We sell pneumatic components to machine builders under our own label and have them made under contract.
We need a double-acting pneumatic cylinder with an extra-long rod, for handling stations where the load sits well clear of the mounting plate.

1. ISO 15552, bore 63 mm, stroke 100 mm with a tolerance of 0 to +2 mm.
2. Mounting faces 221 mm apart. At each end: four M8 mounting threads on a 56.5 mm square, 16 mm of full thread, a 45 d11 centring diameter and a G3/8 port.
3. Rod end M16 x 1.5, 32 mm long, with its shoulder 137 mm from the front mounting face when retracted.
4. Theoretical push of 1,870 N at 6 bar. Supply may reach 12 bar.
5. At 6 bar, with the load guided and level, it must stop 95 kg from 0.6 m/s, or 40 kg from 1 m/s, at both ends without outside shock absorbers. A fitter must be able to adjust the stopping from outside with a common hand tool.
6. The extended rod end must take 40 N sideways.
7. Position must be readable from three sides by the magnetic switches our customers stock, which fit 5 mm T-slots.
8. Ambient temperature -20 to +80 °C.
9. Body within 85 mm square; complete cylinder no more than 3.2 kg.
10. Air openings and rod protected in transit; the protection comes off by hand.
11. 20,000 a year. Other strokes will follow, and each may need no more than three new pieces.
12. Target cost €45 ex works.
13. The maker is a general contractor with sheet metal work, welding, machining, grinding, forging, casting, plastics moulding and surface finishing, and the usual suppliers of tube, springs, bearings, seals, fasteners and electrical parts.

# The design

**What the stops have to absorb**

The bore settles the force. The piston area is 3,117 mm², so 6 bar gives 1,870 N and 12 bar gives 3,741 N. A 20 mm rod leaves 2,803 mm² for the return, or 1,682 N at 6 bar.

Stopping is harder. A load of 95 kg at 0.6 m/s carries 17 J, and 40 kg at 1 m/s carries 20 J. The supply keeps pushing while the load slows, so its work must be absorbed as well.

**Tie rods or a threaded barrel**

A round tube with four tie rods would carry the thrust. It needs a new set of rods for every stroke, however, and brackets for the switches. With the tube, the piston rod and the tie rods, each stroke already uses up the three new pieces allowed.

I choose an extruded aluminium 6063-T6 barrel with the screw channels in its corners and six T-slots in its sides. Only barrel and piston rod then change with the stroke. The barrel is 74.4 mm square and 152 mm long. It is sawn, faced, bored, honed to 63 H8 and anodised.

The thinnest wall round the bore, at the slots, is about 2.3 mm. Mean hoop stress there is 1.2 × 31.5 / 2.27 = 17 MPa at 12 bar, and 28 MPa at a 20 bar cushion peak. Bending at the slot corners raises this to an estimated 110 MPa at that peak, against a yield of at least 170 MPa. A pressure test must confirm it.

**Two caps from one basic shape**

Milling the front cap from solid would start with 75 × 75 × 71 mm of aluminium, about 1.1 kg, and turn most of it into chips. Iron caps would add about 1.1 kg to the estimated 0.66 kg of the aluminium pair, which takes the cylinder past 3.2 kg.

Die-cast A380 serves both cost and mass. The two caps share block, port, needle seat and spigot; only the centring end and the bottom of the cavity differ. Casting asks for draft, rounded cores and pockets that thin the heavy sections. Machining is kept to seats, threads, air drillings and the end faces. The castings are sealed with resin and leak-tested afterwards, because machining can open pores.

Four M8 screws hold each cap. They are cold-headed from 23MnB4 steel and zinc plated. Their long heads contain the customer's M8 threads, so mounting loads go into steel instead of cast threads. At 20 bar each screw carries 6,234 / 4 = 1,560 N, against a preload of 9.5 / (0.2 × 0.008) = 5.9 kN. The seat under each head sees 5,940 / 40.4 = 147 MPa. That is close to the casting's yield, so the torque must be controlled.

**Air brakes, with rubber only for the remainder**

An elastic buffer alone loses. With 1.5 mm of movement and an estimated 3,400 N/mm, it stores ½ × 3.4 × 1.5² = 3.8 J, far short of 17 J.

Instead, a 28 mm boss on each side of the piston enters a seal in the cap and traps air over the last 22 mm. The trapped volume is 2,501 mm² × 22 mm = 55 cm³. It must absorb 17 J from the load and 1,870 × 0.022 = 41 J from the supply, a mean of 10.6 bar. The 40 kg case needs 11.1 bar. With half the length the first case would need 13.7 bar, too near the 20 bar rating of the seals once the peak is added.

The air leaves past a screwed needle. Four turns of 0.5 mm pitch lift its cone 2 mm off a 4 mm seat and open about 8.6 mm². A 2 mm hexagon key adjusts it. A pressed ring keeps the needle from being unscrewed completely.

The cushion seal floats 0.8 mm in its groove. On reversal, air passes behind it to the whole piston, so the start doesn't depend on the needle setting.

A moulded TPU buffer takes the last of the energy. It also fills most of the cored seat in the spigot, which would otherwise be dead air and soften the cushion.

**Piston, rod and nut**

Two identical turned halves of aluminium 6061-T6 enclose a bonded ring magnet. One program makes both, and the joint gives access to the magnet groove. An acetal band runs 0.1 mm from the bore all round, while the metal lands stand 0.4 mm away.

The rod is stainless steel 420, tempered to a yield of 600 MPa and ground to 19.96 mm. Taken as fixed at the front face and free over 269 mm, it buckles at about 53 kN, fourteen times the highest thrust. The short guide isn't fully rigid, which lowers this to an estimated ten times.

Bosses and piston are clamped between the rod's shoulder and an M12 nut. At 35 N m the preload is 35 / (0.2 × 0.012) = 14.6 kN. Aluminium grows more than steel, so I estimate up to 24.7 kN at 80 °C. The 9.4 mm thread neck then sees 24,700 / 69.4 = 356 MPa. Under the nut, the aluminium boss sees 24,700 / 111 = 223 MPa, within a tenth of its yield of about 240 MPa. The preload left after heating must be measured, and a nut with a wider face fitted if it drops. At -20 °C at least 4 kN should remain, against a pull of 3.4 kN at 12 bar.

**A long rod on a short base**

When extended, the rod tip is 263 mm beyond the centre of the bush, while the piston band is only 66 mm behind it. A side load of 40 N therefore becomes 159 N at the band and 199 N at the bush. On a 20 × 20 mm bush that is 0.5 MPa, and on the band 0.3 MPa. Bending stress in the rod is at most 40 × 269 / 781 = 14 MPa. At 1 m/s the bush works at 0.5 MPa m/s, against about 1.8 MPa m/s for oil-soaked sintered bronze, so one bush carries the load. Its seat is bored in the same chucking as the spigot, which keeps rod and bore in line.

**Bought parts and air connections**

Seals, O-rings, bush, magnet, nuts, rod net and thread cap are bought. The front cushion seal keeps its trapped air away from the rod seal, which is rated at 16 bar.

There is no cable on the cylinder. The customer's hoses screw into the two ports. At 1 m/s, air passes the 9 mm throat at 3,117 / 63.6 = 49 m/s. Moulded LDPE plugs close the ports in transit. A net of 119 mm covers the rod from the nose to the rod nut; one of 113 mm would leave 6 mm bare at the nose. The last 13.5 mm of thread stand out of the nut, so a push-on plastic cap covers them, at a small extra cost.

**Assembly and service**

Front boss, piston halves and rear boss go onto the rod, with O-ring, magnet and band between the halves. The nut is tightened with thread locker, then the lip seals are stretched on. The front cap takes its bush and rod seal first; then each cap receives its cushion seal, buffer, O-ring, needle and retainer. The piston enters the barrel, the caps follow, and eight screws close the cylinder. Net, rod nut, thread cap and plugs come last.

Undoing the screws gives access to the seals. The needles sit behind pressed rings and aren't meant for routine service.

**Check against the brief**

- **Stroke:** 100.2 mm unloaded and about 101.2 mm at 6 bar, to be tested. At 12 bar the buffers give more and it reaches about 102.3 mm: missed by 0.3 mm. Before release the buffers need a harder TPU that keeps at least (3,741 + 3,364) / (102 - 100.2) = 3,950 N/mm each at +80 °C, where it is softest, and some reserve for length tolerances; the piston will land harder, most of all in the cold. Stroke at 12 bar and +80 °C must be tested with them, and stopping down to -20 °C.
- **Mounting and rod interfaces:** met, with 34.5 + 152 + 34.5 = 221 mm between faces and the rod shoulder at 137 mm. Each end has four M8 threads on a 56.5 mm square, with 16 mm of full thread below a 4 mm socket, a 44.85 mm centring collar (45 d11 allows 44.76 to 44.92 mm) and a G3/8 port. The rod end is M16 x 1.5. The 32 mm of rod thread include a 3 mm relief at the shoulder.
- **Force:** met, 1,870 N at 6 bar. Strength at 12 bar isn't fully shown: the estimated 110 MPa in the barrel is below yield, subject to the pressure test, but fatigue at the slot corners must still be worked out and pulse-tested.
- **Stopping:** to be tested. I expect peaks up to 15 bar and about 1 J left for the buffers. Outside adjustment is met, with a 2 mm hexagon key.
- **Side load:** stress is met, 14 MPa against a yield of 600 MPa; wear is to be tested.
- **Switches:** six slots on three sides, 5.2 mm wide at the mouth for 5 mm switches, met. Reading distance is to be tested.
- **Temperature:** to be tested, chiefly the piston nut's preload.
- **Body and mass:** met, 75 mm square of the 85 mm allowed, and about 2.7 kg of 3.2 kg.
- **Transit protection:** removal by hand is met: the plugs and the thread cap pull off, and the net slides off after the loose rod nut. Full cover of the rod is met: net, nut and cap take up 119 + 8 + 13.5 = 140.5 mm, all that stands out of the nose. The hold of plugs, net and cap in transit is to be tested.
- **Volume and other strokes:** the processes suit 20,000 a year. The maker doesn't extrude, so its tube supplier has to be asked for the barrel profile. Two new pieces per stroke, where three are allowed, met.
- **Cost:** not costed, so the €45 stays open until all pieces, bought parts and assembly are priced. Shared cap shapes, identical piston halves, the extruded barrel and stock seals serve it.

The model doesn't have the harder buffers yet. Their grade must be found by trial, because a TPU that is stiff enough at +80 °C may land too hard at -20 °C.

The cushions are sized for the stated duty only. At 12 bar about 4 J may remain and the supply adds up to 3,741 × 0.0015 = 5.6 J, more than the ½ × 3.95 × 1.5² = 4.4 J that a buffer of 3,950 N/mm can store. Lowering 95 kg at 0.6 m/s may leave 2.5 J, low back pressure leaves more, and 95 kg at 1 m/s is beyond them. Such duties need outside shock absorbers. The long rod also magnifies side load about five times at the bush, so the load must stay guided.

design.py (build123d, millimetres) builds the pieces and their assembly, and ends with product, the parts list, where each made piece names the folder of its shop programs. Its other words: bodies: what moves as one, the first standing still; joins: how the copies of a body hold; joints: a tree, each at 0 in the pose drawn; holds_by: the pair that keeps a setting, or hand, or load; loose: taken away before the rest moves; flexible: thin and springy; stops: copies that meet at the end of a range; order: each copy with the way it comes from, and how far; show: about six seconds of the product at work; yearly: how many are made in a year; spec: the ratings, loads, sizes and flows of such a product; turn: leaves its place by turning; drives: what moves each axis; tools: tool points with their payload; tolerances: datums, sizes and fits that matter, by piece. Part 1 of 2:

FILE: design.py
"""Double-acting profile cylinder to ISO 15552: bore 63, stroke 100, adjustable cushions, magnetic piston, rod extended by 100."""
import math

from build123d import *


# Main sizes; the mounting faces are those of ISO 15552
BORE = 63
STROKE = 100
TRAVEL = STROKE + 0.2  # from buffer to buffer, which give about 0.5 each at 6 bar: ISO 15552 allows 0 to 2 over the stroke, and nothing under it
EXTENSION = 100
SIDE = 75
LENGTH = 121 + STROKE  # between the mounting faces
SCREW_SQUARE = 56.5
CENTRING_D = 44.85  # 45 d11
REAR_CENTRING_L = 4
FRONT_CENTRING_L = 15
SHOULDER_OUT = 37 + EXTENSION  # front face to the rod's shoulder, retracted
AXIS_Z = SIDE / 2
WORKING_BAR, MOST_BAR = 6, 12
CUSHION_BAR = 20  # the brief peak of the trapped air, with the rated load at the highest supply
EDGE = 0.3  # broken edges
LEAD = 0.5  # lead-in of seats and shaft ends
SEAL_LEAD = (1, math.tan(math.radians(30)))  # along and across: lead-in that a seal passes
THREAD_LEAD = 1.2  # chamfer at the rod's two ends
DRILL_POINT = 0.3  # a drill's cone, in diameters

# Caps, from the mounting face (z = 0) inward; the ports face +y
CAP_L = 34.5
DRAFT = 1  # outside; the outline is widest at the barrel
BOSS_R = (SIDE - SCREW_SQUARE) / 2
FLANK = 31  # from the axis to the sunk side faces, just under the floors of the sensor slots
FLANK_BLEND = 1.5
COLLAR_L, COLLAR_RAMP = 12.5, 5.5  # the lands that follow the barrel's outline
COLLAR_EDGE = 0.6
NOTCH_FROM, NOTCH_TO = 11.8, 19  # in line with each sensor slot
BROW_BACK, BROW_Y = 1.3, 31.3  # the port wall stands back from the mounting face
PAD_BACK, PAD_NARROW, PAD_WIDE, PAD_R = 2.7, 48.6, 54, 2
RECESS_FLAT, RECESS_CORNER, RECESS_L, RECESS_LEDGE = 29.4, 9.8, 1, 0.6  # eight-sided sinking round the centring collar, with four pockets in its floor
RECESS_TOP = 17  # its two corners under the port face lie further out, to thin the casting there
RECESS_HUB_D, RECESS_DRAFT = 45.8, 3
POCKET_HUB_D, POCKET_RIB, POCKET_R = 46, 2, 1.5
POCKET_DEEP, POCKET_BY_NEEDLE, AIR_WALL = 24, 16.7, 3  # they leave that wall to every air space, and a hump round the port
POCKET_DRAFT, CORE_DRAFT, PIN_DRAFT, CORE_R = 1.9, 2.5, 3.4, 0.6
JOINT_CORE_AT, JOINT_CORE_W = 34.2, 3.4  # holes and slots in the face that the barrel covers
JOINT_HOLE_ANGLE, JOINT_HOLE_L = 10, 8.5
JOINT_SLOTS = [(0, 16, 9), (180, 16, 9), (270, 16, 9), (106, 12, 6), (86, 5, 12.5)]  # angle, length, depth
HEAD_ROOM_D, HEAD_ROOM_L, HEAD_ROOM_DRAFT = 14, 27, 1.8
SCREW_HOLE_D, SCREW_MOUTH_D = 8.6, 10
SPIGOT_D, SPIGOT_L = BORE - 0.1, 8
INNER_FACE = CAP_L + SPIGOT_L
SPIGOT_RING, SPIGOT_GROOVE_D, SPIGOT_GROOVE_W = (58, 2.5), 59, 3.15
SPIGOT_RING_Z = CAP_L + SPIGOT_L / 2
RIM_RELIEF = 0.5  # the spigot's rim stands back from its hub, so that it never meets the lip of the piston
CAVITY_D = 29.5  # bored close to the cushion boss, so that its shoulder backs the whole heel of the cushion seal
CAVITY_CORE_D, CAVITY_DRAFT, REAR_CAVITY_BORED = 29.8, 1.3, 12  # as cast, at the inner face; the rear one stays so round the piston nut
REAR_CAVITY_FLOOR, FRONT_CAVITY_FLOOR = -0.5, 4  # the rear one stays clear of the rod's end, even with the piston on the hub
MOUTH_D = 33  # the cushion seal snaps in behind it
CUSHION_SEAL_L, CUSHION_FLOAT = 7, 0.8  # the seal floats in its groove, as a non-return valve
CUSHION_GROOVE_D, CUSHION_GROOVE_Z, CUSHION_GROOVE_W = 36, 33, CUSHION_SEAL_L + CUSHION_FLOAT
NOSE_L, NOSE_STEP, NOSE_ROOT_D, NOSE_TIP_D = 28.5, 1.2, 42.5, 41.6
COLLAR_R, STEP_R = 0.8, 1.2  # round the ends of collar and nose, and blend the nose's step
ROD_SEAL_D, ROD_SEAL_L = 30, 11
BEAD_D, BEAD_W, BEAD_BACK = 32, 2, 3  # groove that the rod seal snaps into
BUSH_D, BUSH_L, BUSH_PRESS = 28, 20, 0.045  # thick-walled stock size, s7 in H7, pressed in on a sizing mandrel
ROD_HOLE_D = 21

# Buffers: an open polyurethane ring fills the cored seat in each spigot, which would else be dead air to the cushion
BUFFER_SEAT_BORE, BUFFER_SEAT_D, BUFFER_SEAT_L = 40, 52.5, 14.5
BUFFER_R, BUFFER_FLOOR = (BUFFER_SEAT_BORE + BUFFER_SEAT_D) / 4, INNER_FACE - BUFFER_SEAT_L
BUFFER_PROUD, BUFFER_PLAY = 1.5, 0.1
BUFFER_BULGE = 0.5  # room round it, below the barb, so that it can be pressed flush without jamming in its seat
LANDING = INNER_FACE + BUFFER_PROUD
BARB_D, BARB_W, BARB_Z = 53.3, 2, INNER_FACE - 3.6  # the groove that it snaps into
BARB_LAND = 0.8
PEG_ANGLE, PEG_D, PEG_L = 82.5, 4, 8  # a cored hole between port and needle; the ring's peg fills it, and keeps the gap over the bypass
BUFFER_GAP = 6
BUFFER_SLOTS, BUFFER_SLOT_W = 6, 4  # they let the air across the landed piston's face; the gap is one of them

# Port and cushion needle; depths count from the port face
PORT_X, PORT_Z = -10, 17
PORT_D, PORT_PITCH, PORT_THREAD_L = 16.66, 1.337, 12  # G3/8, ISO 228
PORT_CORE_D, PORT_DEPTH = 15, 16.5
THROAT_D, THROAT_DEPTH = 9, 31
NEEDLE_X, NEEDLE_Z = 12.4, 23.5
RETAINER_D, RETAINER_BORE = 9, 6
RETAINER_L, RETAINER_PRESS, RETAINER_LEAD = 5, 0.045, (0.5, 0.15)
RETAINER_LIMITS = [0, 0.015]  # under and over its press diameter
STOP_CONE, STOP_MOUTH_D, STOP_TIP_D = 12, 7.2, 6.6  # the open needle brakes in the retainer's cone, and so can't jack it out
GLAND_D, GLAND_DEPTH = 7.5, 12.3
GLAND_MOUTH_D, GLAND_LEAD = 8.4, 20  # lead-in to ISO 3601-2, wider than the O-ring on its needle
NEEDLE_THREAD, NEEDLE_PITCH, NEEDLE_THREAD_DEPTH = 6, 0.5, 19.3
SEAT_D, SEAT_DEPTH, SEAT_HOLE_DEPTH = 4, 23, 33
BYPASS_D, BYPASS_X, BYPASS_DEPTH = 3.5, NEEDLE_X + 1, 21.1
BYPASS_ANGLE = math.degrees(math.atan2(SIDE / 2 - BYPASS_DEPTH, BYPASS_X))
NEEDLE_TURNS, NEEDLE_SET = 4, 1.75  # turns from shut to the retainer (8.6 mm2 open), and as delivered (4.3 mm2, for the rated load)
NEEDLE_HEAD_D, NEEDLE_HEAD_L, NEEDLE_THREAD_END, NEEDLE_L = GLAND_D - 0.1, 5.7, 12.9, 19.4
NEEDLE_NECK_D, NEEDLE_NECK_L, NEEDLE_STEM_D, NEEDLE_CONE = 5.3, 1.1, 4.4, 25
NEEDLE_RING, NEEDLE_RING_AT, NEEDLE_GROOVE_D, NEEDLE_GROOVE_W = (5, 1.5), 3.7, 5.1, 2
NEEDLE_KEY, NEEDLE_SOCKET, NEEDLE_KEY_L, NEEDLE_PILOT_L = 2, 2.04, 2.5, 3

# Barrel
BARREL_L = LENGTH - 2 * CAP_L
BARREL_SIDE = 74.4
SLOT_AT, SLOT_MOUTH, SLOT_LIP = 15.2, 5.2, 2.8  # T-slot for standard drop-in cylinder switches, 5 wide
SLOT_W, SLOT_DEPTH, SLOT_FLOOR_R = 6.5, 6.1, 1.5
GROOVE_FROM, GROOVE_TO, GROOVE_WALL = 21, 26.2, 3
GROOVE_FLOOR, GROOVE_DEPTH = 2.4, 6
PROFILE_R = 0.3
CHANNEL_D, CHANNEL_THREAD_L = 6.8, 18

# Cap screws: M8 into the barrel, and the M8 mounting thread of ISO 15552 in the head
SCREW_D, SCREW_PITCH = 8, 1.25
SCREW_HEAD_D, SCREW_HEAD_L = 11.5, HEAD_ROOM_L - 0.3
SCREW_L, SCREW_NECK_D, SCREW_NECK_L, SCREW_SEAT_EDGE = 23, 7.2, 2, 0.15  # class 8.8, tightened to 9.5 N m
SCREW_SOCKET, SCREW_KEY_L = 8.1, 4  # for an 8 mm key to ISO 2936
SCREW_SINK_D, SCREW_SINK_L = 10, 0.6  # the socket's countersunk mouth
MOUNT_THREAD_L = 16  # of full thread below the socket: BG of ISO 15552
MOUNT_THREAD_END = SCREW_KEY_L + MOUNT_THREAD_L
MOUNT_HOLE_L = MOUNT_THREAD_END + 3

# Piston: two like halves, from their joint (z = 0) outward
PISTON_L = LENGTH - 2 * LANDING - TRAVEL
HALF_L = PISTON_L / 2
PISTON_D, PISTON_BORE = 62.2, 14
PISTON_RING, RING_VEE = (14, 2), 2
MAGNET_D, MAGNET_BORE, MAGNET_L = 55, 43, 5
MAGNET_ROOM_D, MAGNET_ROOM_BORE, MAGNET_ROOM_L = MAGNET_D + 0.4, MAGNET_BORE - 0.4, MAGNET_L + 0.3  # shut in under the wear band's seat; the halves clamp each other, not the magnet
BAND_D, BAND_BORE, BAND_L, BAND_GAP = 62.8, 59, 8, 2
SEAL_GROOVE_D, SEAL_GROOVE_Z, SEAL_GROOVE_W = 53, 5.7, 7.5
PISTON_SEAL_L, PISTON_SEAL_GRIP = 7, 0.3  # its width, and the stretch of its inner lip on the groove's floor
LIP_PRESS, STATIC_PRESS = 0.4, 0.5  # how far a sliding lip and a resting one are drawn into their counterfaces
SIDE_PLAY = 0.1  # on each side of the wear band, and of a cushion seal's ribs

# Cushion bosses, from the piston's face
CUSHION_L = 22
CUSHION_D, CUSHION_TIP_D, CUSHION_TAPER = 28, 26, 3
CUSHION_LIP_Z, CUSHION_LIP_PRESS = 39.5, 0.6  # where the cushion seal bears, in the cap, and how far its lip is drawn into the boss
BOSS_L = LANDING - CUSHION_LIP_Z + CUSHION_L + CUSHION_TAPER
CUSHION_BODY_D, CUSHION_BODY_L, CUSHION_DISH, CUSHION_RIBS, CUSHION_RIB_W = 34, 5, 0.2, 8, 3  # the seal's ring, and the ribs between which the air passes it
BOSS_FLANGE = 6
FRONT_FLANGE_BORE, REAR_FLANGE_BORE = PISTON_BORE + 0.1, 12.4  # round the rod's stub and round its thread

# Piston rod, from the rear mounting face when retracted
ROD_D, ROD_FIT = 20, 0.04  # f8
ROD_THREAD, ROD_PITCH, ROD_THREAD_L = 16, 1.5, 32  # ISO 4395
ROD_NECK_D, ROD_NECK_L = 13.7, 3
FLATS, FLATS_L, FLATS_RUNOUT = 17, 12, 4
CENTRE_D, CENTRE_L = 3, 2.6  # 60 degree centre hole in the stub
STUB_D, STUB_THREAD, STUB_PITCH = PISTON_BORE - 0.03, 12, 1.75
STUB_END, STUB_THREAD_L, STUB_NECK_D, STUB_NECK_L = 2, 20.5, 9.4, 4.15
PISTON_X = LANDING + HALF_L
ROD_SEAT = LANDING + PISTON_L + BOSS_FLANGE
ROD_SHOULDER = LENGTH + SHOULDER_OUT
ROD_TIP = ROD_SHOULDER + ROD_THREAD_L
ROD_NUT = (24, 8)  # across flats, high: thin lock nut M16 x 1.5, ISO 8675
ROD_NUT_BACK = 13.5  # thread that stands out of it
PISTON_NUT = (18, 10.8)  # ISO 4032 M12, tightened to 35 N m with thread locker

# Transport plugs, net and thread cap
PLUG_HEAD_D, PLUG_HEAD_L, PLUG_WALL = 22, 2, 1.5
PLUG_D, PLUG_L, PLUG_DRAFT = PORT_CORE_D - 0.3, 8, 1.5
PLUG_RIBS, PLUG_RIB_D, PLUG_RIB_W, PLUG_RIB_L, PLUG_RAMP = 6, PORT_CORE_D + 0.5, 0.9, 4, 15
TAB_W, TAB_L, TAB_RISE, TAB_BAR, TAB_STRAP, TAB_R, TAB_ANGLE = 13.6, 23.5, 2.4, 5, 2.8, 1.5, 137
NET_L, NET_WALL, NET_MESHES, NET_OPEN = 119, 0.5, 16, 0.8  # it reaches from the nose to the rod nut
NET_SHAPE = [(0, 11), (4, 13.5), (8, 14.2), (12, 13), (17, 9.96), (95, 9.96), (103, 11.3), (NET_L, 11.5)]  # along, inner radius
NET_BUNCH, NET_ROWS = 17, (8, 25)  # its bunched end; rows of meshes there and beyond
THREAD_CAP_WALL, THREAD_CAP_GRIP = 1, 0.02


def slope(degrees):
    return math.tan(math.radians(degrees))


def half_section(points):
    """The outline (radius, z) of a round piece, to be revolved about Z; a third number rounds that corner."""
    with BuildSketch(Plane.XZ, mode=Mode.PRIVATE) as outline:
        Polygon(*[point[:2] for point in points], align=None)
        for r, z, blend in [point for point in points if len(point) > 2]:
            fillet(outline.vertices().sort_by_distance((r, z))[0], blend)
    return Plane.XZ * outline.sketch_local


def ring_section(inner_d, outer_d, z, length):
    return half_section([(inner_d / 2, z), (outer_d / 2, z), (outer_d / 2, z + length), (inner_d / 2, z + length)])


def drilling(*steps):
    """Half section of a stepped hole down from z = 0; steps are (diameter, depth)."""
    points, top = [(0, 0)], 0
    for d, depth in steps:
        points += [(d / 2, -top), (d / 2, -depth)]
        top = depth
    return half_section([*points, (0, -top - DRILL_POINT * d)])


def port_face(x, z):
    return Plane(origin=(x, SIDE / 2, z), x_dir=(1, 0, 0), z_dir=(0, 1, 0))


CORNERS = [(sx * SCREW_SQUARE / 2, sy * SCREW_SQUARE / 2) for sx, sy in ((1, 1), (-1, 1), (-1, -1), (1, -1))]
SLOTTED_SIDES = (0, 180, 270)  # the underside is like the sides


def barrel_section():
    face = BARREL_SIDE / 2
    with BuildSketch(mode=Mode.PRIVATE) as slot:
        with Locations((face - SLOT_DEPTH, 0)):
            Rectangle(SLOT_DEPTH - SLOT_LIP, SLOT_W, align=(Align.MIN, Align.CENTER))
            fillet(slot.vertices().group_by(Axis.X)[0], SLOT_FLOOR_R)
        with Locations((face, 0)):
            Rectangle(SLOT_DEPTH, SLOT_MOUTH)
    with BuildSketch(mode=Mode.PRIVATE) as grooves:
        Polygon((face + 1, GROOVE_FROM), (face + 1, GROOVE_TO), (face - GROOVE_WALL, GROOVE_TO),
                (face - GROOVE_DEPTH, GROOVE_FROM + GROOVE_FLOOR), (face - GROOVE_DEPTH, GROOVE_FROM), align=None)
        mirror(about=Plane.XZ)
    with BuildSketch(mode=Mode.PRIVATE) as section:
        RectangleRounded(BARREL_SIDE, BARREL_SIDE, face - SCREW_SQUARE / 2)
        with PolarLocations(0, 4):
            add(grooves.sketch, mode=Mode.SUBTRACT)
        for angle in SLOTTED_SIDES:
            with Locations(Rot(0, 0, angle)), Locations((0, SLOT_AT), (0, -SLOT_AT)):
                add(slot.sketch, mode=Mode.SUBTRACT)
        fillet(sharp_corners(section.sketch_local), PROFILE_R)
    return section.sketch


def sharp_corners(sketch):
    """The vertices of a sketch at which its outline has a kink."""
    found = []
    for vertex in sketch.vertices():
        ways = [e.tangent_at(k) for e in sketch.edges() for k in (0, 1) if (e.position_at(k) - Vector(vertex)).length < 1e-5]
        if ways[0].cross(ways[1]).length > 0.05:
            found.append(vertex)
    return found


def make_barrel():
    along, across = SEAL_LEAD
    r = BORE / 2
    with BuildPart() as barrel:
        extrude(barrel_section(), amount=BARREL_L)
        revolve(half_section([(0, 0), (r + across, 0), (r, along), (r, BARREL_L - along), (r + across, BARREL_L), (0, BARREL_L)]), Axis.Z, mode=Mode.SUBTRACT)
        for end in (Plane.XY.offset(BARREL_L), Plane.YX):
            with Locations(end), Locations(*CORNERS):
                Hole(CHANNEL_D / 2, BARREL_L)
                CounterSinkHole(SCREW_D / 2, SCREW_D / 2 + EDGE, CHANNEL_THREAD_L, 90)
    return barrel.part


def collar_land(y0, y1, seam):
    """One raised land on a cap's +x side, between y0 and y1, with its ramp down to the flank."""
    crest, foot = CAP_L - COLLAR_L, CAP_L - COLLAR_L - COLLAR_RAMP
    top, low = SIDE / 2 - COLLAR_L * slope(DRAFT), FLANK - (CAP_L - foot) * slope(DRAFT)
    with BuildPart(mode=Mode.PRIVATE) as land:
        with BuildSketch(Plane.XY.offset(seam)):
            Polygon((FLANK - 3, y0), (SIDE / 2, y0), (SIDE / 2, y1), (FLANK - 3, y1), align=None)
        extrude(amount=-(seam - foot + 2), taper=DRAFT)
        split(bisect_by=Plane(origin=(top, 0, crest), z_dir=(-COLLAR_RAMP, 0, top - low)))
        fillet([e for e in land.edges() if e.center().Z < seam - 1 and e.center().X > FLANK and abs(e.center().Y) < SCREW_SQUARE / 2 - 1], COLLAR_EDGE)
    return land.part


def pad_outline(seam=CAP_L):
    """The flat round port and needle, in the port face."""
    with BuildSketch(mode=Mode.PRIVATE) as pad:
        Polygon((-PAD_WIDE / 2, -seam), (PAD_WIDE / 2, -seam), (PAD_NARROW / 2, -PAD_BACK), (-PAD_NARROW / 2, -PAD_BACK), align=None)
        fillet(pad.vertices().group_by(Axis.Y)[-1], PAD_R)
    return port_face(0, 0) * pad.sketch


def core(outline, depth, angle=PIN_DRAFT):
    """Die steel that stands on an outline: drafted, with a rounded tip."""
    with BuildPart(mode=Mode.PRIVATE) as steel:
        extrude(outline, amount=depth)
        base = Plane(outline.faces()[0])
        draft(steel.faces().filter_by(Axis.Z, reverse=True), Plane(base.origin, z_dir=base.z_dir * depth), angle)
        fillet(steel.edges().group_by(Axis.Z)[-1 if depth > 0 else 0], CORE_R)
    return steel.part


def octagon(inset, hub_d):
    with BuildSketch(mode=Mode.PRIVATE) as outline:
        Rectangle(2 * RECESS_FLAT, 2 * RECESS_FLAT)
        chamfer(outline.vertices(), RECESS_FLAT - RECESS_CORNER)
        diagonal = (RECESS_FLAT + RECESS_CORNER) / 2
        Polygon((0, 0), (diagonal, diagonal), (RECESS_TOP, RECESS_FLAT), (-RECESS_TOP, RECESS_FLAT), (-diagonal, diagonal), align=None)
        offset(amount=-inset, kind=Kind.INTERSECTION)
        fillet(outline.vertices(), POCKET_R)
        Circle(hub_d / 2, mode=Mode.SUBTRACT)
    return outline.sketch


def outer_cores(stock):
    """The recess in the mounting face, and its four pockets between diagonal ribs."""
    with BuildSketch(mode=Mode.PRIVATE) as ring:
        add(octagon(RECESS_LEDGE, POCKET_HUB_D))
        for angle in (45, 135):
            Rectangle(SIDE, POCKET_RIB, rotation=angle, mode=Mode.SUBTRACT)
        fillet(sharp_corners(ring.sketch_local), POCKET_R)
    *others, top = ring.faces().sort_by(Axis.Y)
    floor = Plane.XY.offset(RECESS_L)
    with BuildPart(mode=Mode.PRIVATE) as cores:
        extrude(Plane.XY.offset(-stock) * octagon(0, RECESS_HUB_D), amount=RECESS_L + stock)
        draft(cores.faces().filter_by(Axis.Z, reverse=True), Plane.XY, RECESS_DRAFT)
        add(core(floor * top, POCKET_BY_NEEDLE - RECESS_L, POCKET_DRAFT))
        with BuildSketch(port_face(PORT_X, PORT_Z)):
            Circle(PORT_D / 2 + AIR_WALL)
        extrude(amount=-SIDE / 2, mode=Mode.SUBTRACT)
        for outline in others:
            add(core(floor * outline, POCKET_DEEP - RECESS_L, POCKET_DRAFT))
    return cores.part


def cap_block(stock=0):
    """The square part of either cap, as the die leaves it; stock lies on its two faces."""
    seam = CAP_L + stock
    with BuildPart(mode=Mode.PRIVATE) as block:
        with BuildSketch(Plane.XY.offset(seam)) as outline:
            Rectangle(2 * FLANK, 2 * FLANK)
            with Locations(*CORNERS[2:]):
                Circle(BOSS_R)
            with Locations((0, SCREW_SQUARE / 2)):
                SlotCenterToCenter(SCREW_SQUARE, 2 * BOSS_R)
            fillet(sharp_corners(outline.sketch_local), FLANK_BLEND)
        extrude(amount=-(seam + stock), taper=DRAFT)
        lands = [collar_land(y0, y1, seam) for y0, y1 in ((-NOTCH_FROM, NOTCH_FROM), (NOTCH_TO, SCREW_SQUARE / 2), (-SCREW_SQUARE / 2, -NOTCH_TO))]
        for angle in SLOTTED_SIDES:
            add(lands, rotation=(0, 0, angle))
        extrude(pad_outline(seam), amount=-2)
        with BuildSketch(Plane.XY.offset(-stock)):
            with Locations((0, BROW_Y)):
                Rectangle(SCREW_SQUARE, BOSS_R, align=(Align.CENTER, Align.MIN))
            with Locations(*CORNERS[:2]):
                Circle(BOSS_R - 1, mode=Mode.SUBTRACT)
        extrude(amount=BROW_BACK + stock, mode=Mode.SUBTRACT)
        add(outer_cores(stock), mode=Mode.SUBTRACT)
        with Locations(*[(x, y, -stock) for x, y in CORNERS]):
            Cone(HEAD_ROOM_D / 2 + stock * slope(HEAD_ROOM_DRAFT), HEAD_ROOM_D / 2 - HEAD_ROOM_L * slope(HEAD_ROOM_DRAFT), HEAD_ROOM_L + stock,
                 align=(Align.CENTER, Align.CENTER, Align.MIN), mode=Mode.SUBTRACT)
    return block.part


def seat_walls(z):
    """Inner and outer radius of the buffer's seat at that height."""
    lean = (INNER_FACE - z) * slope(CORE_DRAFT)
    return BUFFER_SEAT_BORE / 2 + lean, BUFFER_SEAT_D / 2 - lean


def peg(d, length, angle):
    with BuildSketch(Plane.XY.offset(BUFFER_FLOOR + CORE_R), mode=Mode.PRIVATE) as root, PolarLocations(BUFFER_R, 1, angle):
        Circle(d / 2)
    return core(root.sketch, -length - CORE_R)


def inner_cores(floor, stock=0):
    """What the die cores out from the barrel's side: the cushion cavity, the buffer's seat, the joint face and the screw holes."""
    top = INNER_FACE + stock
    joint = Plane.XY.offset(CAP_L + stock)
    with BuildPart(mode=Mode.PRIVATE) as cores:
        revolve(half_section([*[(r, top) for r in seat_walls(top)], *[(r, BUFFER_FLOOR) for r in seat_walls(BUFFER_FLOOR)[::-1]]]), Axis.Z)
        fillet(cores.edges().group_by(Axis.Z)[0], CORE_R)
        add(peg(PEG_D, PEG_L, PEG_ANGLE))
        with BuildSketch(Plane.XY.offset(top)):
            Circle(CAVITY_CORE_D / 2 + stock * slope(CAVITY_DRAFT))
        extrude(amount=floor - top, taper=CAVITY_DRAFT)
        fillet(cores.edges().group_by(Axis.Z)[0], CORE_R)
        with BuildSketch(mode=Mode.PRIVATE) as pin:
            Circle(JOINT_CORE_W / 2)
        for side in (1, -1):
            with Locations(joint), PolarLocations(JOINT_CORE_AT, 4, start_angle=45 + side * JOINT_HOLE_ANGLE):
                add(core(pin.sketch, -JOINT_HOLE_L - stock))
        for angle, length, depth in JOINT_SLOTS:
            with BuildSketch(joint, mode=Mode.PRIVATE) as slot, PolarLocations(JOINT_CORE_AT, 1, angle):
                SlotOverall(length, JOINT_CORE_W, rotation=90)
            add(core(slot.sketch, -depth - stock))
        with Locations(*[(x, y, HEAD_ROOM_L) for x, y in CORNERS]):
            Cone(SCREW_HOLE_D / 2, SCREW_MOUTH_D / 2, CAP_L + stock - HEAD_ROOM_L, align=(Align.CENTER, Align.CENTER, Align.MIN))
    return cores.part


SPIGOT = [(SPIGOT_D / 2 - SEAL_LEAD[1], INNER_FACE - RIM_RELIEF), (SPIGOT_D / 2, INNER_FACE - RIM_RELIEF - SEAL_LEAD[0]), (SPIGOT_D / 2, CAP_L)]
MOUTH = [(MOUTH_D / 2 + LEAD, INNER_FACE), (MOUTH_D / 2, INNER_FACE - LEAD), (MOUTH_D / 2, CUSHION_GROOVE_Z), (CAVITY_D / 2 + EDGE, CUSHION_GROOVE_Z), (CAVITY_D / 2, CUSHION_GROOVE_Z - EDGE)]
GLAND_LEAD_L = (GLAND_MOUTH_D - GLAND_D) / 2 / slope(GLAND_LEAD)


def cap_body(floor, bored_to):
    """All that the two caps share: block, spigot, cushion cavity, port, needle seat and screw holes."""
    with BuildPart(mode=Mode.PRIVATE) as cap:
        add(cap_block())
        revolve(half_section([(0, INNER_FACE), (BUFFER_R, INNER_FACE), (BUFFER_R, INNER_FACE - RIM_RELIEF), *SPIGOT, (0, CAP_L)]), Axis.Z)
        revolve(ring_section(SPIGOT_GROOVE_D, BORE + 1, SPIGOT_RING_Z - SPIGOT_GROOVE_W / 2, SPIGOT_GROOVE_W), Axis.Z, mode=Mode.SUBTRACT)
        add(inner_cores(floor), mode=Mode.SUBTRACT)
        revolve(half_section([(0, INNER_FACE), *MOUTH, (CAVITY_D / 2, bored_to), (0, bored_to)]), Axis.Z, mode=Mode.SUBTRACT)
        revolve(ring_section(0, CUSHION_GROOVE_D, CUSHION_GROOVE_Z, CUSHION_GROOVE_W), Axis.Z, mode=Mode.SUBTRACT)
        revolve(ring_section(2 * BUFFER_R, BARB_D, BARB_Z, BARB_W), Axis.Z, mode=Mode.SUBTRACT)
        # Port, with its throat into the cavity
        port = port_face(PORT_X, PORT_Z)
        revolve(port * drilling((PORT_D, PORT_THREAD_L), (PORT_CORE_D, PORT_DEPTH), (THROAT_D, THROAT_DEPTH)), Axis(port.origin, port.z_dir), mode=Mode.SUBTRACT)
        # Needle: retainer seat, gland, thread, chamber, and the seat hole into the cavity
        needle = port_face(NEEDLE_X, NEEDLE_Z)
        steps = (RETAINER_D, RETAINER_L), (GLAND_D, GLAND_DEPTH), (NEEDLE_THREAD, NEEDLE_THREAD_DEPTH), (NEEDLE_THREAD - NEEDLE_PITCH, SEAT_DEPTH), (SEAT_D, SEAT_HOLE_DEPTH)
        revolve(needle * drilling(*steps), Axis(needle.origin, needle.z_dir), mode=Mode.SUBTRACT)
        for mouth, wide, d, sink in ((port, PORT_D + 2 * EDGE, PORT_D, EDGE), (needle, RETAINER_D + 2 * EDGE, RETAINER_D, EDGE), (needle.offset(-RETAINER_L), GLAND_MOUTH_D, GLAND_D, GLAND_LEAD_L)):
            revolve(mouth * half_section([(0, 0), (wide / 2, 0), (d / 2, -sink), (0, -sink)]), Axis(mouth.origin, mouth.z_dir), mode=Mode.SUBTRACT)
        # Bypass from the cushioned air to the needle's chamber
        with Locations((BYPASS_X, SIDE / 2 - BYPASS_DEPTH, NEEDLE_Z)):
            Cylinder(BYPASS_D / 2, INNER_FACE - NEEDLE_Z, align=(Align.CENTER, Align.CENTER, Align.MIN), mode=Mode.SUBTRACT)
    return cap.part


def make_rear_cap():
    r = CENTRING_D / 2
    with BuildPart() as cap:
        revolve(half_section([(0, 0), (r, 0), (r, -REAR_CENTRING_L, COLLAR_R), (0, -REAR_CENTRING_L)]), Axis.Z)
        add(inner_cores(REAR_CAVITY_FLOOR), mode=Mode.SUBTRACT)
        add(cap_body(REAR_CAVITY_FLOOR, REAR_CAVITY_BORED))
    return cap.part


NOSE = [(NOSE_TIP_D / 2, -NOSE_L, COLLAR_R), (NOSE_ROOT_D / 2, -FRONT_CENTRING_L - NOSE_STEP, STEP_R), (CENTRING_D / 2, -FRONT_CENTRING_L, STEP_R), (CENTRING_D / 2, 0)]
BUSH_FLOOR = FRONT_CAVITY_FLOOR - BUSH_L


def make_front_cap():
    seal_floor = ROD_SEAL_L - NOSE_L
    with BuildPart() as cap:
        add(cap_body(FRONT_CAVITY_FLOOR, FRONT_CAVITY_FLOOR))
        revolve(half_section([(0, -NOSE_L), *NOSE, (0, 0)]), Axis.Z)
        with Locations(Plane.XY.offset(FRONT_CAVITY_FLOOR)):
            CounterSinkHole(BUSH_D / 2, BUSH_D / 2 + EDGE, BUSH_L, 90)
            Hole(ROD_HOLE_D / 2, FRONT_CAVITY_FLOOR - seal_floor)
        with Locations(Plane.YX.offset(NOSE_L)):
            CounterSinkHole(ROD_SEAL_D / 2, ROD_SEAL_D / 2 + EDGE, ROD_SEAL_L, 90)
        revolve(ring_section(0, BEAD_D, BEAD_BACK - NOSE_L, BEAD_W), Axis.Z, mode=Mode.SUBTRACT)
    return cap.part


def make_cap_screw():
    head, r, neck = SCREW_HEAD_D / 2, SCREW_D / 2, SCREW_NECK_D / 2
    with BuildPart() as screw:
        revolve(half_section([(0, -SCREW_L), (r - 1, -SCREW_L), (r, 1 - SCREW_L), (r, -SCREW_NECK_L), (neck, -SCREW_NECK_L), (neck, -EDGE), (neck + EDGE, 0),
                              (head - SCREW_SEAT_EDGE, 0), (head, SCREW_SEAT_EDGE), (head, SCREW_HEAD_L - EDGE), (head - EDGE, SCREW_HEAD_L), (0, SCREW_HEAD_L)]), Axis.Z)
        top = Plane.XY.offset(SCREW_HEAD_L)
        revolve(top * drilling((SCREW_D, MOUNT_THREAD_END), (CHANNEL_D, MOUNT_HOLE_L)), Axis.Z, mode=Mode.SUBTRACT)
        revolve(top * half_section([(0, 0), (SCREW_SINK_D / 2, 0), (r, -SCREW_SINK_L), (0, -SCREW_SINK_L)]), Axis.Z, mode=Mode.SUBTRACT)
        with BuildSketch(top):
            RegularPolygon(SCREW_SOCKET / 2, 6, major_radius=False)
        extrude(amount=-SCREW_KEY_L, mode=Mode.SUBTRACT)
    return screw.part


def make_piston_rod():
    r, stub, inner, outer = (ROD_D - ROD_FIT) / 2, STUB_D / 2, STUB_THREAD / 2, ROD_THREAD / 2
    along, across = SEAL_LEAD
    step = STUB_END + STUB_THREAD_L
    with BuildPart() as rod:
        revolve(half_section([
            (0, STUB_END), (inner - THREAD_LEAD, STUB_END), (inner, STUB_END + THREAD_LEAD), (inner, step), (stub - across, step), (stub, step + along),
            (stub, ROD_SEAT), (r - EDGE, ROD_SEAT), (r, ROD_SEAT + EDGE), (r, ROD_SHOULDER - along), (r - across, ROD_SHOULDER),
            (outer, ROD_SHOULDER), (outer, ROD_TIP - THREAD_LEAD), (outer - THREAD_LEAD, ROD_TIP), (0, ROD_TIP)]), Axis.Z)
        revolve(ring_section(STUB_NECK_D, STUB_THREAD + 1, step - STUB_NECK_L, STUB_NECK_L), Axis.Z, mode=Mode.SUBTRACT)
        revolve(ring_section(ROD_NECK_D, ROD_THREAD + 1, ROD_SHOULDER, ROD_NECK_L), Axis.Z, mode=Mode.SUBTRACT)
        revolve(half_section([(0, STUB_END), (CENTRE_D / 2, STUB_END), (0, STUB_END + CENTRE_L)]), Axis.Z, mode=Mode.SUBTRACT)
        with BuildSketch(Plane.XZ):
            with Locations((FLATS / 2, ROD_SHOULDER - FLATS_L)):
                RectangleRounded(ROD_D, 2 * FLATS_L, FLATS_RUNOUT, align=(Align.MIN, Align.MIN))
            mirror(about=Plane.YZ)
        extrude(amount=ROD_D, both=True, mode=Mode.SUBTRACT)
    return rod.part


PISTON_RIM = [(BAND_BORE / 2 - EDGE, 0), (BAND_BORE / 2, EDGE), (BAND_BORE / 2, BAND_L / 2), (PISTON_D / 2 - EDGE, BAND_L / 2), (PISTON_D / 2, BAND_L / 2 + EDGE),
              (PISTON_D / 2, HALF_L - LEAD), (PISTON_D / 2 - LEAD, HALF_L)]


def make_piston_half():
    r = PISTON_BORE / 2
    with BuildPart() as half:
        revolve(half_section([(r + RING_VEE, 0), *PISTON_RIM, (r + LEAD, HALF_L), (r, HALF_L - LEAD), (r, RING_VEE)]), Axis.Z)
        revolve(ring_section(SEAL_GROOVE_D, BORE, SEAL_GROOVE_Z, SEAL_GROOVE_W), Axis.Z, mode=Mode.SUBTRACT)
        revolve(ring_section(MAGNET_ROOM_BORE, MAGNET_ROOM_D, 0, MAGNET_ROOM_L / 2), Axis.Z, mode=Mode.SUBTRACT)
    return half.part


BOSS_OUTSIDE = [(CUSHION_D / 2 - EDGE, 0), (CUSHION_D / 2, EDGE), (CUSHION_D / 2, BOSS_L - CUSHION_TAPER), (CUSHION_TIP_D / 2, BOSS_L)]


def make_front_boss():
    """A sleeve over the rod; its flange is clamped between the rod's shoulder and the piston."""
    with BuildPart() as boss:
        revolve(half_section([(0, 0), *BOSS_OUTSIDE, (0, BOSS_L)]), Axis.Z)
        with Locations(Plane.XY.offset(BOSS_L)):
            CounterSinkHole(ROD_D / 2, ROD_D / 2 + LEAD, BOSS_L - BOSS_FLANGE, 90)
        with Locations(Plane.XY.offset(BOSS_FLANGE)):
            CounterSinkHole(FRONT_FLANGE_BORE / 2, FRONT_FLANGE_BORE / 2 + EDGE, BOSS_FLANGE, 90)
    return boss.part


def make_rear_boss():
    """A spacer on the rod's stub; the piston nut bears on its tip."""
    with BuildPart() as boss:
        revolve(half_section([(0, 0), *BOSS_OUTSIDE, (0, BOSS_L)]), Axis.Z)
        with Locations(Plane.YX):
            CounterSinkHole(PISTON_BORE / 2, PISTON_BORE / 2 + LEAD, BOSS_L - BOSS_FLANGE, 90)
            Hole(REAR_FLANGE_BORE / 2, BOSS_L)
    return boss.part


def make_wear_band():
    """Split, so that it springs onto its seat; its wall alone sets the piston's play in the bore."""
    with BuildPart() as band:
        with BuildSketch():
            Circle(BAND_D / 2)
            Circle(BAND_BORE / 2, mode=Mode.SUBTRACT)
            Rectangle(BORE, BAND_GAP, align=(Align.MIN, Align.CENTER), mode=Mode.SUBTRACT)
        extrude(amount=BAND_L / 2 - SIDE_PLAY, both=True)
    return band.part


BARB_TOP = BARB_Z + BARB_W - BUFFER_PLAY


def make_buffer():
    """In the cap's frame, but turned back by BYPASS_ANGLE. The piston lands on its pads, just inside the root of the seal groove; once placed, the gap lies over the bypass."""
    def walls(z, room):
        inner, outer = seat_walls(z)
        return (inner + BUFFER_PLAY, z), (outer - room, z)

    (low_in, low_out), (high_in, high_out), barb = walls(BUFFER_FLOOR, BUFFER_BULGE), walls(BARB_TOP, BUFFER_PLAY), BARB_D / 2 - BUFFER_PLAY
    lean = (LANDING - BARB_TOP) * slope(DRAFT)
    with BuildPart() as buffer:
        revolve(half_section([low_in, low_out, walls(BARB_Z - LEAD, BUFFER_BULGE)[1], (barb, BARB_TOP - BARB_LAND), (barb, BARB_TOP), high_out,
                              (high_out[0] - lean, LANDING), (high_in[0] + lean, LANDING), high_in]), Axis.Z)
        fillet(buffer.edges().group_by(Axis.Z)[0], CORE_R + BUFFER_PLAY)
        add(peg(PEG_D - 4 * BUFFER_PLAY, PEG_L - LEAD, PEG_ANGLE - BYPASS_ANGLE))
        with BuildSketch(Plane.XY.offset(INNER_FACE)):
            with PolarLocations(BUFFER_SEAT_D / 2, BUFFER_SLOTS):
                Rectangle(BUFFER_SEAT_D / 2, BUFFER_SLOT_W)
        extrude(amount=BUFFER_PROUD, mode=Mode.SUBTRACT)
        with BuildSketch(Plane.XY.offset(BARB_TOP)) as gap:
            Rectangle(SIDE / 2, BUFFER_GAP, align=(Align.MIN, Align.CENTER))
        for way in (1, -1):
            extrude(gap.sketch, amount=way * BUFFER_SEAT_L, taper=-DRAFT, mode=Mode.SUBTRACT)
    return buffer.part


STOP_NOSE_L = (NEEDLE_HEAD_D - STOP_TIP_D) / 2 / slope(STOP_CONE)
STOP_SEAT_L = (STOP_MOUTH_D - RETAINER_BORE) / 2 / slope(STOP_CONE)
NEEDLE_SHUT = RETAINER_L - (STOP_MOUTH_D - STOP_TIP_D) / 2 / slope(STOP_CONE) + NEEDLE_TURNS * NEEDLE_PITCH  # depth of the shut needle's top
CONE_TOUCH = SEAT_DEPTH - NEEDLE_SHUT  # from the needle's top to where its cone shuts the seat
CONE_START = CONE_TOUCH - (NEEDLE_STEM_D - SEAT_D) / 2 / slope(NEEDLE_CONE)
NEEDLE_OUTSIDE = [(SEAT_D / 2 - (NEEDLE_L - CONE_TOUCH) * slope(NEEDLE_CONE), -NEEDLE_L), (NEEDLE_STEM_D / 2, -CONE_START), (NEEDLE_STEM_D / 2, -NEEDLE_THREAD_END),
                  (NEEDLE_THREAD / 2 - LEAD, -NEEDLE_THREAD_END), (NEEDLE_THREAD / 2, LEAD - NEEDLE_THREAD_END), (NEEDLE_THREAD / 2, -NEEDLE_HEAD_L),
                  (NEEDLE_HEAD_D / 2 - EDGE, -NEEDLE_HEAD_L), (NEEDLE_HEAD_D / 2, EDGE - NEEDLE_HEAD_L)]


def make_cushion_needle():
    with BuildPart() as needle:
        revolve(half_section([(0, -NEEDLE_L), *NEEDLE_OUTSIDE, (NEEDLE_HEAD_D / 2, -STOP_NOSE_L), (STOP_TIP_D / 2, 0), (0, 0)]), Axis.Z)
        revolve(ring_section(NEEDLE_GROOVE_D, GLAND_D, -NEEDLE_RING_AT - NEEDLE_GROOVE_W / 2, NEEDLE_GROOVE_W), Axis.Z, mode=Mode.SUBTRACT)
        revolve(ring_section(NEEDLE_NECK_D, NEEDLE_THREAD + 1, -NEEDLE_HEAD_L - NEEDLE_NECK_L, NEEDLE_NECK_L), Axis.Z, mode=Mode.SUBTRACT)
        revolve(drilling((NEEDLE_KEY, NEEDLE_PILOT_L)), Axis.Z, mode=Mode.SUBTRACT)
        with BuildSketch():
            RegularPolygon(NEEDLE_SOCKET / 2, 6, major_radius=False)
        extrude(amount=-NEEDLE_KEY_L, mode=Mode.SUBTRACT)
    return needle.part


def make_needle_retainer():
    r, (along, across) = (RETAINER_D + RETAINER_PRESS) / 2, RETAINER_LEAD
    with BuildPart() as retainer:
        revolve(half_section([(0, 0), (r, 0), (r, along - RETAINER_L), (r - across, -RETAINER_L), (STOP_MOUTH_D / 2, -RETAINER_L),
                              (RETAINER_BORE / 2, STOP_SEAT_L - RETAINER_L), (0, STOP_SEAT_L - RETAINER_L)]), Axis.Z)
        CounterSinkHole(RETAINER_BORE / 2, RETAINER_BORE / 2 + LEAD, RETAINER_L, 90)
    return retainer.part


def tab_underside(x):
    """Height of a plug's underside at x: flat under the head, rising along the pull tab."""
    return max(x - PLUG_HEAD_D / 2, 0) * TAB_RISE / (TAB_L - PLUG_HEAD_D / 2)


def make_port_plug():
    root, bar = PLUG_HEAD_D / 2, TAB_L - TAB_BAR
    with BuildPart() as plug:
        with BuildSketch(Plane.XZ):
            Polygon((0, 0), (root, 0), (TAB_L, TAB_RISE), (TAB_L, TAB_RISE + PLUG_HEAD_L), (bar, TAB_RISE + PLUG_HEAD_L - LEAD), (bar - LEAD, tab_underside(bar) + PLUG_WALL),
                    (root, PLUG_WALL), (0, PLUG_WALL), align=None)
        extrude(amount=TAB_W / 2, both=True)
        fillet(plug.edges().filter_by(Axis.Z).group_by(Axis.X)[-1], TAB_R)
        with BuildSketch():
            Rectangle(bar - LEAD, TAB_W - 2 * TAB_STRAP, align=(Align.MIN, Align.CENTER))
        extrude(amount=2 * TAB_RISE, mode=Mode.SUBTRACT)
        with BuildSketch():
            Circle(root - 0.1)
        extrude(amount=PLUG_HEAD_L)
        fillet(plug.edges().filter_by(GeomType.CIRCLE).filter_by_position(Axis.Z, PLUG_HEAD_L - 0.01, PLUG_HEAD_L + 0.01), EDGE)
        with BuildSketch():
            Circle(PLUG_D / 2)
        extrude(amount=-PLUG_L, taper=PLUG_DRAFT)
        # Ribs that ramp up and bite into the crests of the G3/8 thread; it is drawn plain at its major diameter, so they seem to stand free
        rib, foot = PLUG_RIB_D / 2, PLUG_D / 2 - LEAD
        with BuildPart(mode=Mode.PRIVATE) as ribs:
            revolve(half_section([(0, 0), (rib, 0), (rib, -PLUG_RIB_L), (foot, -PLUG_RIB_L - (rib - foot) / slope(PLUG_RAMP)), (0, -PLUG_L)]), Axis.Z)
            with BuildSketch(), PolarLocations(rib, PLUG_RIBS):
                Rectangle(2 * PLUG_WALL, PLUG_RIB_W)
            extrude(amount=-PLUG_L, taper=DRAFT / 2, mode=Mode.INTERSECT)
        add(ribs.part)
        with BuildSketch(Plane.XY.offset(-PLUG_L)):
            Circle(PLUG_D / 2 - PLUG_WALL)
        extrude(amount=PLUG_L + PLUG_HEAD_L - PLUG_WALL, taper=PLUG_DRAFT, mode=Mode.SUBTRACT)
        fillet(plug.edges(Select.LAST).filter_by(GeomType.CIRCLE).sort_by(Axis.Z)[-1], LEAD)
    return plug.part


# Bought parts

def make_rod_seal():
    """Wiper and pressure lip in one ring; z = 0 is flush with the nose, and the bead snaps into its groove."""
    r, out, end = ROD_D / 2, ROD_SEAL_D / 2, ROD_SEAL_L - EDGE
    with BuildPart() as seal:
        revolve(half_section([
            (out, 0), (out, BEAD_BACK), (BEAD_D / 2, BEAD_BACK + 0.3), (BEAD_D / 2, BEAD_BACK + 1), (out, BEAD_BACK + BEAD_W), (out - 0.2, 7), (out + STATIC_PRESS, end - 0.7), (out - 0.7, end),
            (out - 2, 7), (r + 2, 7), (r + 0.7, end), (r - LIP_PRESS, end - 0.7), (r + 0.5, 6), (r + 0.5, 3.5), (r - LIP_PRESS, 0.8), (r + 0.4, 0.6), (r + 1.6, 2.6), (r + 2.2, 2.6), (r + 2.4, 0)]), Axis.Z)
    return seal.part


def make_piston_seal():
    """Lip ring with its heel at z = 0, open toward its own chamber."""
    r, out = SEAL_GROOVE_D / 2, BORE / 2
    with BuildPart() as seal:
        revolve(half_section([(r, 0), (out - 0.5, 0), (out - 0.4, 3), (out + LIP_PRESS, PISTON_SEAL_L - 0.8), (out - 0.8, PISTON_SEAL_L), (out - 2, 3.2), (r + 2, 3.2),
                              (r + 0.9, PISTON_SEAL_L), (r - PISTON_SEAL_GRIP, PISTON_SEAL_L - 0.8), (r, 3)]), Axis.Z)
    return seal.part


def make_cushion_seal():
    """Trapped air presses its lip onto the boss and its heel onto the groove's shoulder. Air from the port floats it forward,
    until its ribs meet the mouth, and flows behind the heel and between the ribs to the piston's face."""
    r, heel, body, lip = CUSHION_D / 2, CAVITY_D / 2, CUSHION_BODY_D / 2, CUSHION_LIP_Z - CUSHION_GROOVE_Z
    out, root, seat = CUSHION_GROOVE_D / 2 - SIDE_PLAY, CUSHION_SEAL_L / 2, body - LEAD
    with BuildPart() as seal:
        revolve(half_section([(seat, 0), (out, 0), (out, CUSHION_SEAL_L), (seat, CUSHION_SEAL_L)]), Axis.Z)
        with BuildSketch(), PolarLocations(body, CUSHION_RIBS):
            Rectangle(CUSHION_SEAL_L, CUSHION_RIB_W)
        extrude(amount=CUSHION_SEAL_L, mode=Mode.INTERSECT)
        # The heel is dished, so that the port's air gets under it; the trapped air presses it flat
        revolve(half_section([(heel, CUSHION_DISH), (seat, 0), (body, 0), (body, CUSHION_BODY_L), (r + 2.2, CUSHION_BODY_L), (r + 1.7, root),
                              (r + 0.5, CUSHION_SEAL_L), (r - CUSHION_LIP_PRESS, lip), (heel, root)]), Axis.Z)
    return seal.part


def make_o_ring(bore, cord):
    with BuildPart() as ring:
        Torus((bore + cord) / 2, cord / 2)
    return ring.part


def make_rod_bush():
    with BuildPart() as bush:
        revolve(ring_section(ROD_D, BUSH_D + BUSH_PRESS, 0, BUSH_L), Axis.Z)
        chamfer(bush.edges().filter_by(GeomType.CIRCLE), LEAD)
    return bush.part


def make_magnet():
    with BuildPart() as magnet:
        revolve(ring_section(MAGNET_BORE, MAGNET_D, -MAGNET_L / 2, MAGNET_L), Axis.Z)
    return magnet.part


def make_nut(thread, flats, height):
    corner = flats / math.sqrt(3)
    bevel = (corner - flats / 2) * slope(30)
    with BuildPart() as nut:
        with BuildSketch():
            RegularPolygon(flats / 2, 6, major_radius=False)
        extrude(amount=height)
        revolve(half_section([(thread / 2, LEAD), (thread / 2 + LEAD, 0), (flats / 2 - 0.2, 0), (corner + 0.2, bevel + 0.2), (corner + 0.2, height - bevel - 0.2),
                              (flats / 2 - 0.2, height), (thread / 2 + LEAD, height), (thread / 2, height - LEAD)]), Axis.Z, mode=Mode.INTERSECT)
    return nut.part

def make_rod_net():
    """Extruded diamond netting, bunched at the nose and spread at the nut."""
    def radius(z):
        (z0, r0), (z1, r1) = next(pair for pair in zip(NET_SHAPE, NET_SHAPE[1:]) if z <= pair[1][0])
        return r0 + (r1 - r0) * (z - z0) / (z1 - z0)

    bunched, plain = NET_ROWS
    rows = [NET_BUNCH * k / bunched for k in range(bunched)] + [NET_BUNCH + (NET_L - NET_BUNCH) * k / plain for k in range(plain + 1)]
    with BuildPart() as net:
        revolve(half_section([*[(r + NET_WALL, z) for z, r in NET_SHAPE], *[(r, z) for z, r in NET_SHAPE[::-1]]]), Axis.Z)
        meshes = []
        for k, (before, z, after) in enumerate(zip(rows, rows[1:], rows[2:])):
            half = NET_OPEN * math.pi * radius(z) / NET_MESHES
            with BuildSketch(Plane.YZ.offset(radius(z) - 2), mode=Mode.PRIVATE) as mesh:
                Polygon((half, z), (0, z + NET_OPEN * (after - z)), (-half, z), (0, z - NET_OPEN * (z - before)), align=None)
            meshes += [place * mesh.sketch.face() for place in PolarLocations(0, NET_MESHES, start_angle=k * 180 / NET_MESHES).locations]
        extrude(meshes, amount=4.5, mode=Mode.SUBTRACT)
    return net.part


def make_thread_cap():
    """Drawn as stretched over the thread; its mouth, at z = 0, meets the rod nut."""
    inner, outer, top = ROD_THREAD / 2 - THREAD_CAP_GRIP, ROD_THREAD / 2 + THREAD_CAP_WALL, ROD_NUT_BACK + THREAD_CAP_WALL
    with BuildPart() as cap:
        revolve(half_section([(inner, 0), (outer, 0), (outer, top, LEAD), (0, top), (0, ROD_NUT_BACK), (inner, ROD_NUT_BACK)]), Axis.Z)
    return cap.part


def along_rod(x, way=1, turn=0):
    """A place on the cylinder's axis, with the piece's z pointing forward (1) or back (-1) and its y up."""
    return Location(Plane(origin=(x, 0, AXIS_Z), x_dir=(0, way, 0), z_dir=(way, 0, 0))) * Rot(0, 0, turn)


REAR, FRONT = along_rod(0), along_rod(LENGTH, -1)
CAPS = (REAR, FRONT)
PORTS = [cap * Location(port_face(PORT_X, PORT_Z)) for cap in CAPS]
NEEDLES = [cap * Location(port_face(NEEDLE_X, NEEDLE_Z)) for cap in CAPS]
NEEDLE_TOP = NEEDLE_SHUT - NEEDLE_SET * NEEDLE_PITCH
ROD_NUT_X = ROD_TIP - ROD_NUT_BACK - ROD_NUT[1]
PUSH, MOST_PUSH = (round(bar / 10 * math.pi * BORE ** 2 / 4) for bar in (WORKING_BAR, MOST_BAR))  # 1870 N at 6 bar; 1682 N on the way back

if __name__ == "__main__":
    cap_screw, piston_half, needle, retainer, plug = make_cap_screw(), make_piston_half(), make_cushion_needle(), make_needle_retainer(), make_port_plug()
    buffer = make_buffer()
    piston_seal, cushion_seal, cap_ring, needle_ring = make_piston_seal(), make_cushion_seal(), make_o_ring(*SPIGOT_RING), make_o_ring(*NEEDLE_RING)
    assembly = Compound(children=[
        along_rod(CAP_L) * make_barrel(),  # Barrel-1
        REAR * make_rear_cap(),  # Rear cap-1
        FRONT * make_front_cap(),  # Front cap-1
        *[cap * Location((x, y, HEAD_ROOM_L), (180, 0, 0)) * cap_screw for cap in CAPS for x, y in CORNERS],  # Cap screw
        *[cap * Pos(0, 0, SPIGOT_RING_Z) * cap_ring for cap in CAPS],  # Cap O-ring
        *[cap * Pos(0, 0, CUSHION_GROOVE_Z) * cushion_seal for cap in CAPS],  # Cushion seal
        *[cap * Rot(0, 0, BYPASS_ANGLE) * buffer for cap in CAPS],  # Buffer
        *[seat * Pos(0, 0, -NEEDLE_TOP) * needle for seat in NEEDLES],  # Cushion needle
        *[seat * Pos(0, 0, -NEEDLE_TOP - NEEDLE_RING_AT) * needle_ring for seat in NEEDLES],  # Needle O-ring
        *[seat * retainer for seat in NEEDLES],  # Needle retainer
        FRONT * Pos(0, 0, BUSH_FLOOR) * make_rod_bush(),  # Rod bush-1
        FRONT * Pos(0, 0, -NOSE_L) * make_rod_seal(),  # Rod seal-1
        along_rod(0) * make_piston_rod(),  # Piston rod-1
        along_rod(PISTON_X + HALF_L) * make_front_boss(),  # Front cushion boss-1
        *[along_rod(PISTON_X, way) * piston_half for way in (1, -1)],  # Piston half
        *[along_rod(PISTON_X + way * SEAL_GROOVE_Z, way) * piston_seal for way in (1, -1)],  # Piston seal
        along_rod(PISTON_X) * make_o_ring(*PISTON_RING),  # Piston O-ring-1
        along_rod(PISTON_X) * make_magnet(),  # Magnet-1
        along_rod(PISTON_X, turn=90) * make_wear_band(),  # Wear band-1
        along_rod(LANDING, -1) * make_rear_boss(),  # Rear cushion boss-1
        along_rod(LANDING - BOSS_L, -1) * make_nut(STUB_THREAD, *PISTON_NUT),  # Piston nut-1
        along_rod(ROD_NUT_X) * make_nut(ROD_THREAD, *ROD_NUT),  # Rod nut-1
        along_rod(ROD_NUT_X - NET_L) * make_rod_net(),  # Rod net-1
        along_rod(ROD_NUT_X + ROD_NUT[1]) * make_thread_cap(),  # Thread cap-1
        *[port * Rot(0, 0, TAB_ANGLE - 90) * plug for port in PORTS],  # Port plug
    ])


def thread(male, d, pitch, start, end):
    return {"male": male, "d": d, "pitch": pitch, "from": list(start), "to": list(end)}


def spot(place, z=0):
    return [round(v, 3) for v in (place * Pos(0, 0, z)).position]


def cap_steps(end, k, inward):
    """Seals, buffer, needle and retainer go into a cap before it meets the barrel."""
    return [{"put": [f"Cushion seal-{k}"], "from": inward, "travel": 15},
            {"put": [f"Buffer-{k}"], "from": inward, "travel": 20},
            {"put": [f"Cap O-ring-{k}"], "from": inward, "travel": 10},
            {"group": f"{end} needle", "steps": [{"put": [f"Cushion needle-{k}"]}, {"put": [f"Needle O-ring-{k}"], "from": UP, "travel": 6}]},
            {"put": [f"@{end} needle"], "from": UP, "travel": 30},
            {"put": [f"Needle retainer-{k}"], "from": UP, "travel": 10}]


FORWARD, BACK, UP = [1, 0, 0], [-1, 0, 0], [0, 0, 1]
ENDS = (("rear", 1, "Rear cap-1"), ("front", 2, "Front cap-1"))
CAP_THREADS = [thread(False, PORT_D, PORT_PITCH, (PORT_X, SIDE / 2, PORT_Z), (PORT_X, SIDE / 2 - PORT_THREAD_L, PORT_Z)),
               thread(False, NEEDLE_THREAD, NEEDLE_PITCH, (NEEDLE_X, SIDE / 2 - GLAND_DEPTH, NEEDLE_Z), (NEEDLE_X, SIDE / 2 - NEEDLE_THREAD_DEPTH, NEEDLE_Z))]
CHAMBERS = [spot(cap * Pos(0, -(BUFFER_SEAT_D + BORE) / 4), INNER_FACE + RIM_RELIEF) for cap in CAPS]  # in the air before each face of the piston
SHUT, OPEN = -360 * NEEDLE_SET, 360 * (NEEDLE_TURNS - NEEDLE_SET)

product = {
    "name": "Double-acting pneumatic cylinder, ISO 15552, 63 x 100 with extended rod",
    "yearly": 20000,  # of this bore; other strokes differ only in the lengths of barrel and rod
    "pieces": {
        "Barrel": {"folder": "barrel", "material": "aluminium 6063-T6", "finish": "anodised aluminium",
                   "threads": [thread(False, SCREW_D, SCREW_PITCH, (x, y, a), (x, y, b)) for x, y in CORNERS for a, b in ((0, CHANNEL_THREAD_L), (BARREL_L, BARREL_L - CHANNEL_THREAD_L))]},
        "Rear cap": {"folder": "rear_cap", "material": "aluminium A380", "finish": "#a6a9b2 paint", "threads": CAP_THREADS},
        "Front cap": {"folder": "front_cap", "material": "aluminium A380", "finish": "#a6a9b2 paint", "threads": CAP_THREADS},
        "Cap screw": {"folder": "cap_screw", "material": "bolt steel 23MnB4", "finish": "zinc steel",
                      "threads": [thread(True, SCREW_D, SCREW_PITCH, (0, 0, -SCREW_NECK_L), (0, 0, -SCREW_L)),
                                  thread(False, SCREW_D, SCREW_PITCH, (0, 0, SCREW_HEAD_L - SCREW_KEY_L), (0, 0, SCREW_HEAD_L - MOUNT_THREAD_END))]},
        "Piston rod": {"folder": "piston_rod", "material": "stainless steel 420", "finish": "polished stainless steel",
                       "threads": [thread(True, STUB_THREAD, STUB_PITCH, (0, 0, STUB_END), (0, 0, STUB_END + STUB_THREAD_L - STUB_NECK_L)),
                                   thread(True, ROD_THREAD, ROD_PITCH, (0, 0, ROD_SHOULDER + ROD_NECK_L), (0, 0, ROD_TIP))]},
        "Piston half": {"folder": "piston_half", "material": "aluminium 6061-T6", "finish": "aluminium"},
        "Front cushion boss": {"folder": "front_boss", "material": "aluminium 6061-T6", "finish": "anodised aluminium"},
        "Rear cushion boss": {"folder": "rear_boss", "material": "aluminium 6061-T6", "finish": "anodised aluminium"},
        "Wear band": {"folder": "wear_band", "material": "acetal (POM)", "finish": "#e6dcb8 plastic"},
        "Buffer": {"folder": "buffer", "material": "TPU", "finish": "#d9c98c plastic"},  # 95 Shore A
        "Cushion needle": {"folder": "cushion_needle", "material": "stainless steel 303", "finish": "stainless steel",
                           "threads": [thread(True, NEEDLE_THREAD, NEEDLE_PITCH, (0, 0, -NEEDLE_HEAD_L - NEEDLE_NECK_L), (0, 0, -NEEDLE_THREAD_END))]},
        "Needle retainer": {"folder": "needle_retainer", "material": "stainless steel 303", "finish": "stainless steel"},
        "Port plug": {"folder": "port_plug", "material": "LDPE", "finish": "#dde1ec plastic"},
        "Rod seal": {"bought": "pneumatic rod seal with wiper 20 x 30 x 10.7, polyurethane, 16 bar", "material": "TPU", "finish": "#17795c rubber", "grams": 3.5},
        "Piston seal": {"bought": "pneumatic piston lip seal 63 x 53 x 7, polyurethane, 20 bar", "material": "TPU", "finish": "black rubber", "grams": 5.5},
        "Cushion seal": {"bought": "floating cushion seal with non-return ribs 28 x 36 x 7, polyurethane, 20 bar", "material": "TPU", "finish": "black rubber", "grams": 1.7},
        "Cap O-ring": {"bought": "ORING 58x2.5", "material": "rubber NBR"},
        "Piston O-ring": {"bought": "ORING 14x2", "material": "rubber NBR"},
        "Needle O-ring": {"bought": "ORING 5x1.5", "material": "rubber NBR"},
        "Rod bush": {"bought": "sintered bronze bush 20 x 28 x 20", "material": "sintered bronze SINT-A50, oil-soaked", "finish": "bronze", "grams": 39},
        "Magnet": {"bought": "bonded ring magnet for 63 mm pistons, 55 x 43 x 5, magnetised along", "material": "plastic-bonded ferrite magnet", "finish": "dark grey plastic", "grams": 16.6},
        "Piston nut": {"bought": "ISO4032 M12", "finish": "zinc steel"},
        "Rod nut": {"bought": "ISO4035 M16x1.5", "finish": "zinc steel"},
        "Rod net": {"bought": "protective net sleeve for shafts of 15 to 25, cut to length", "material": "LDPE", "finish": "white plastic", "grams": 2.1, "flexible": True},
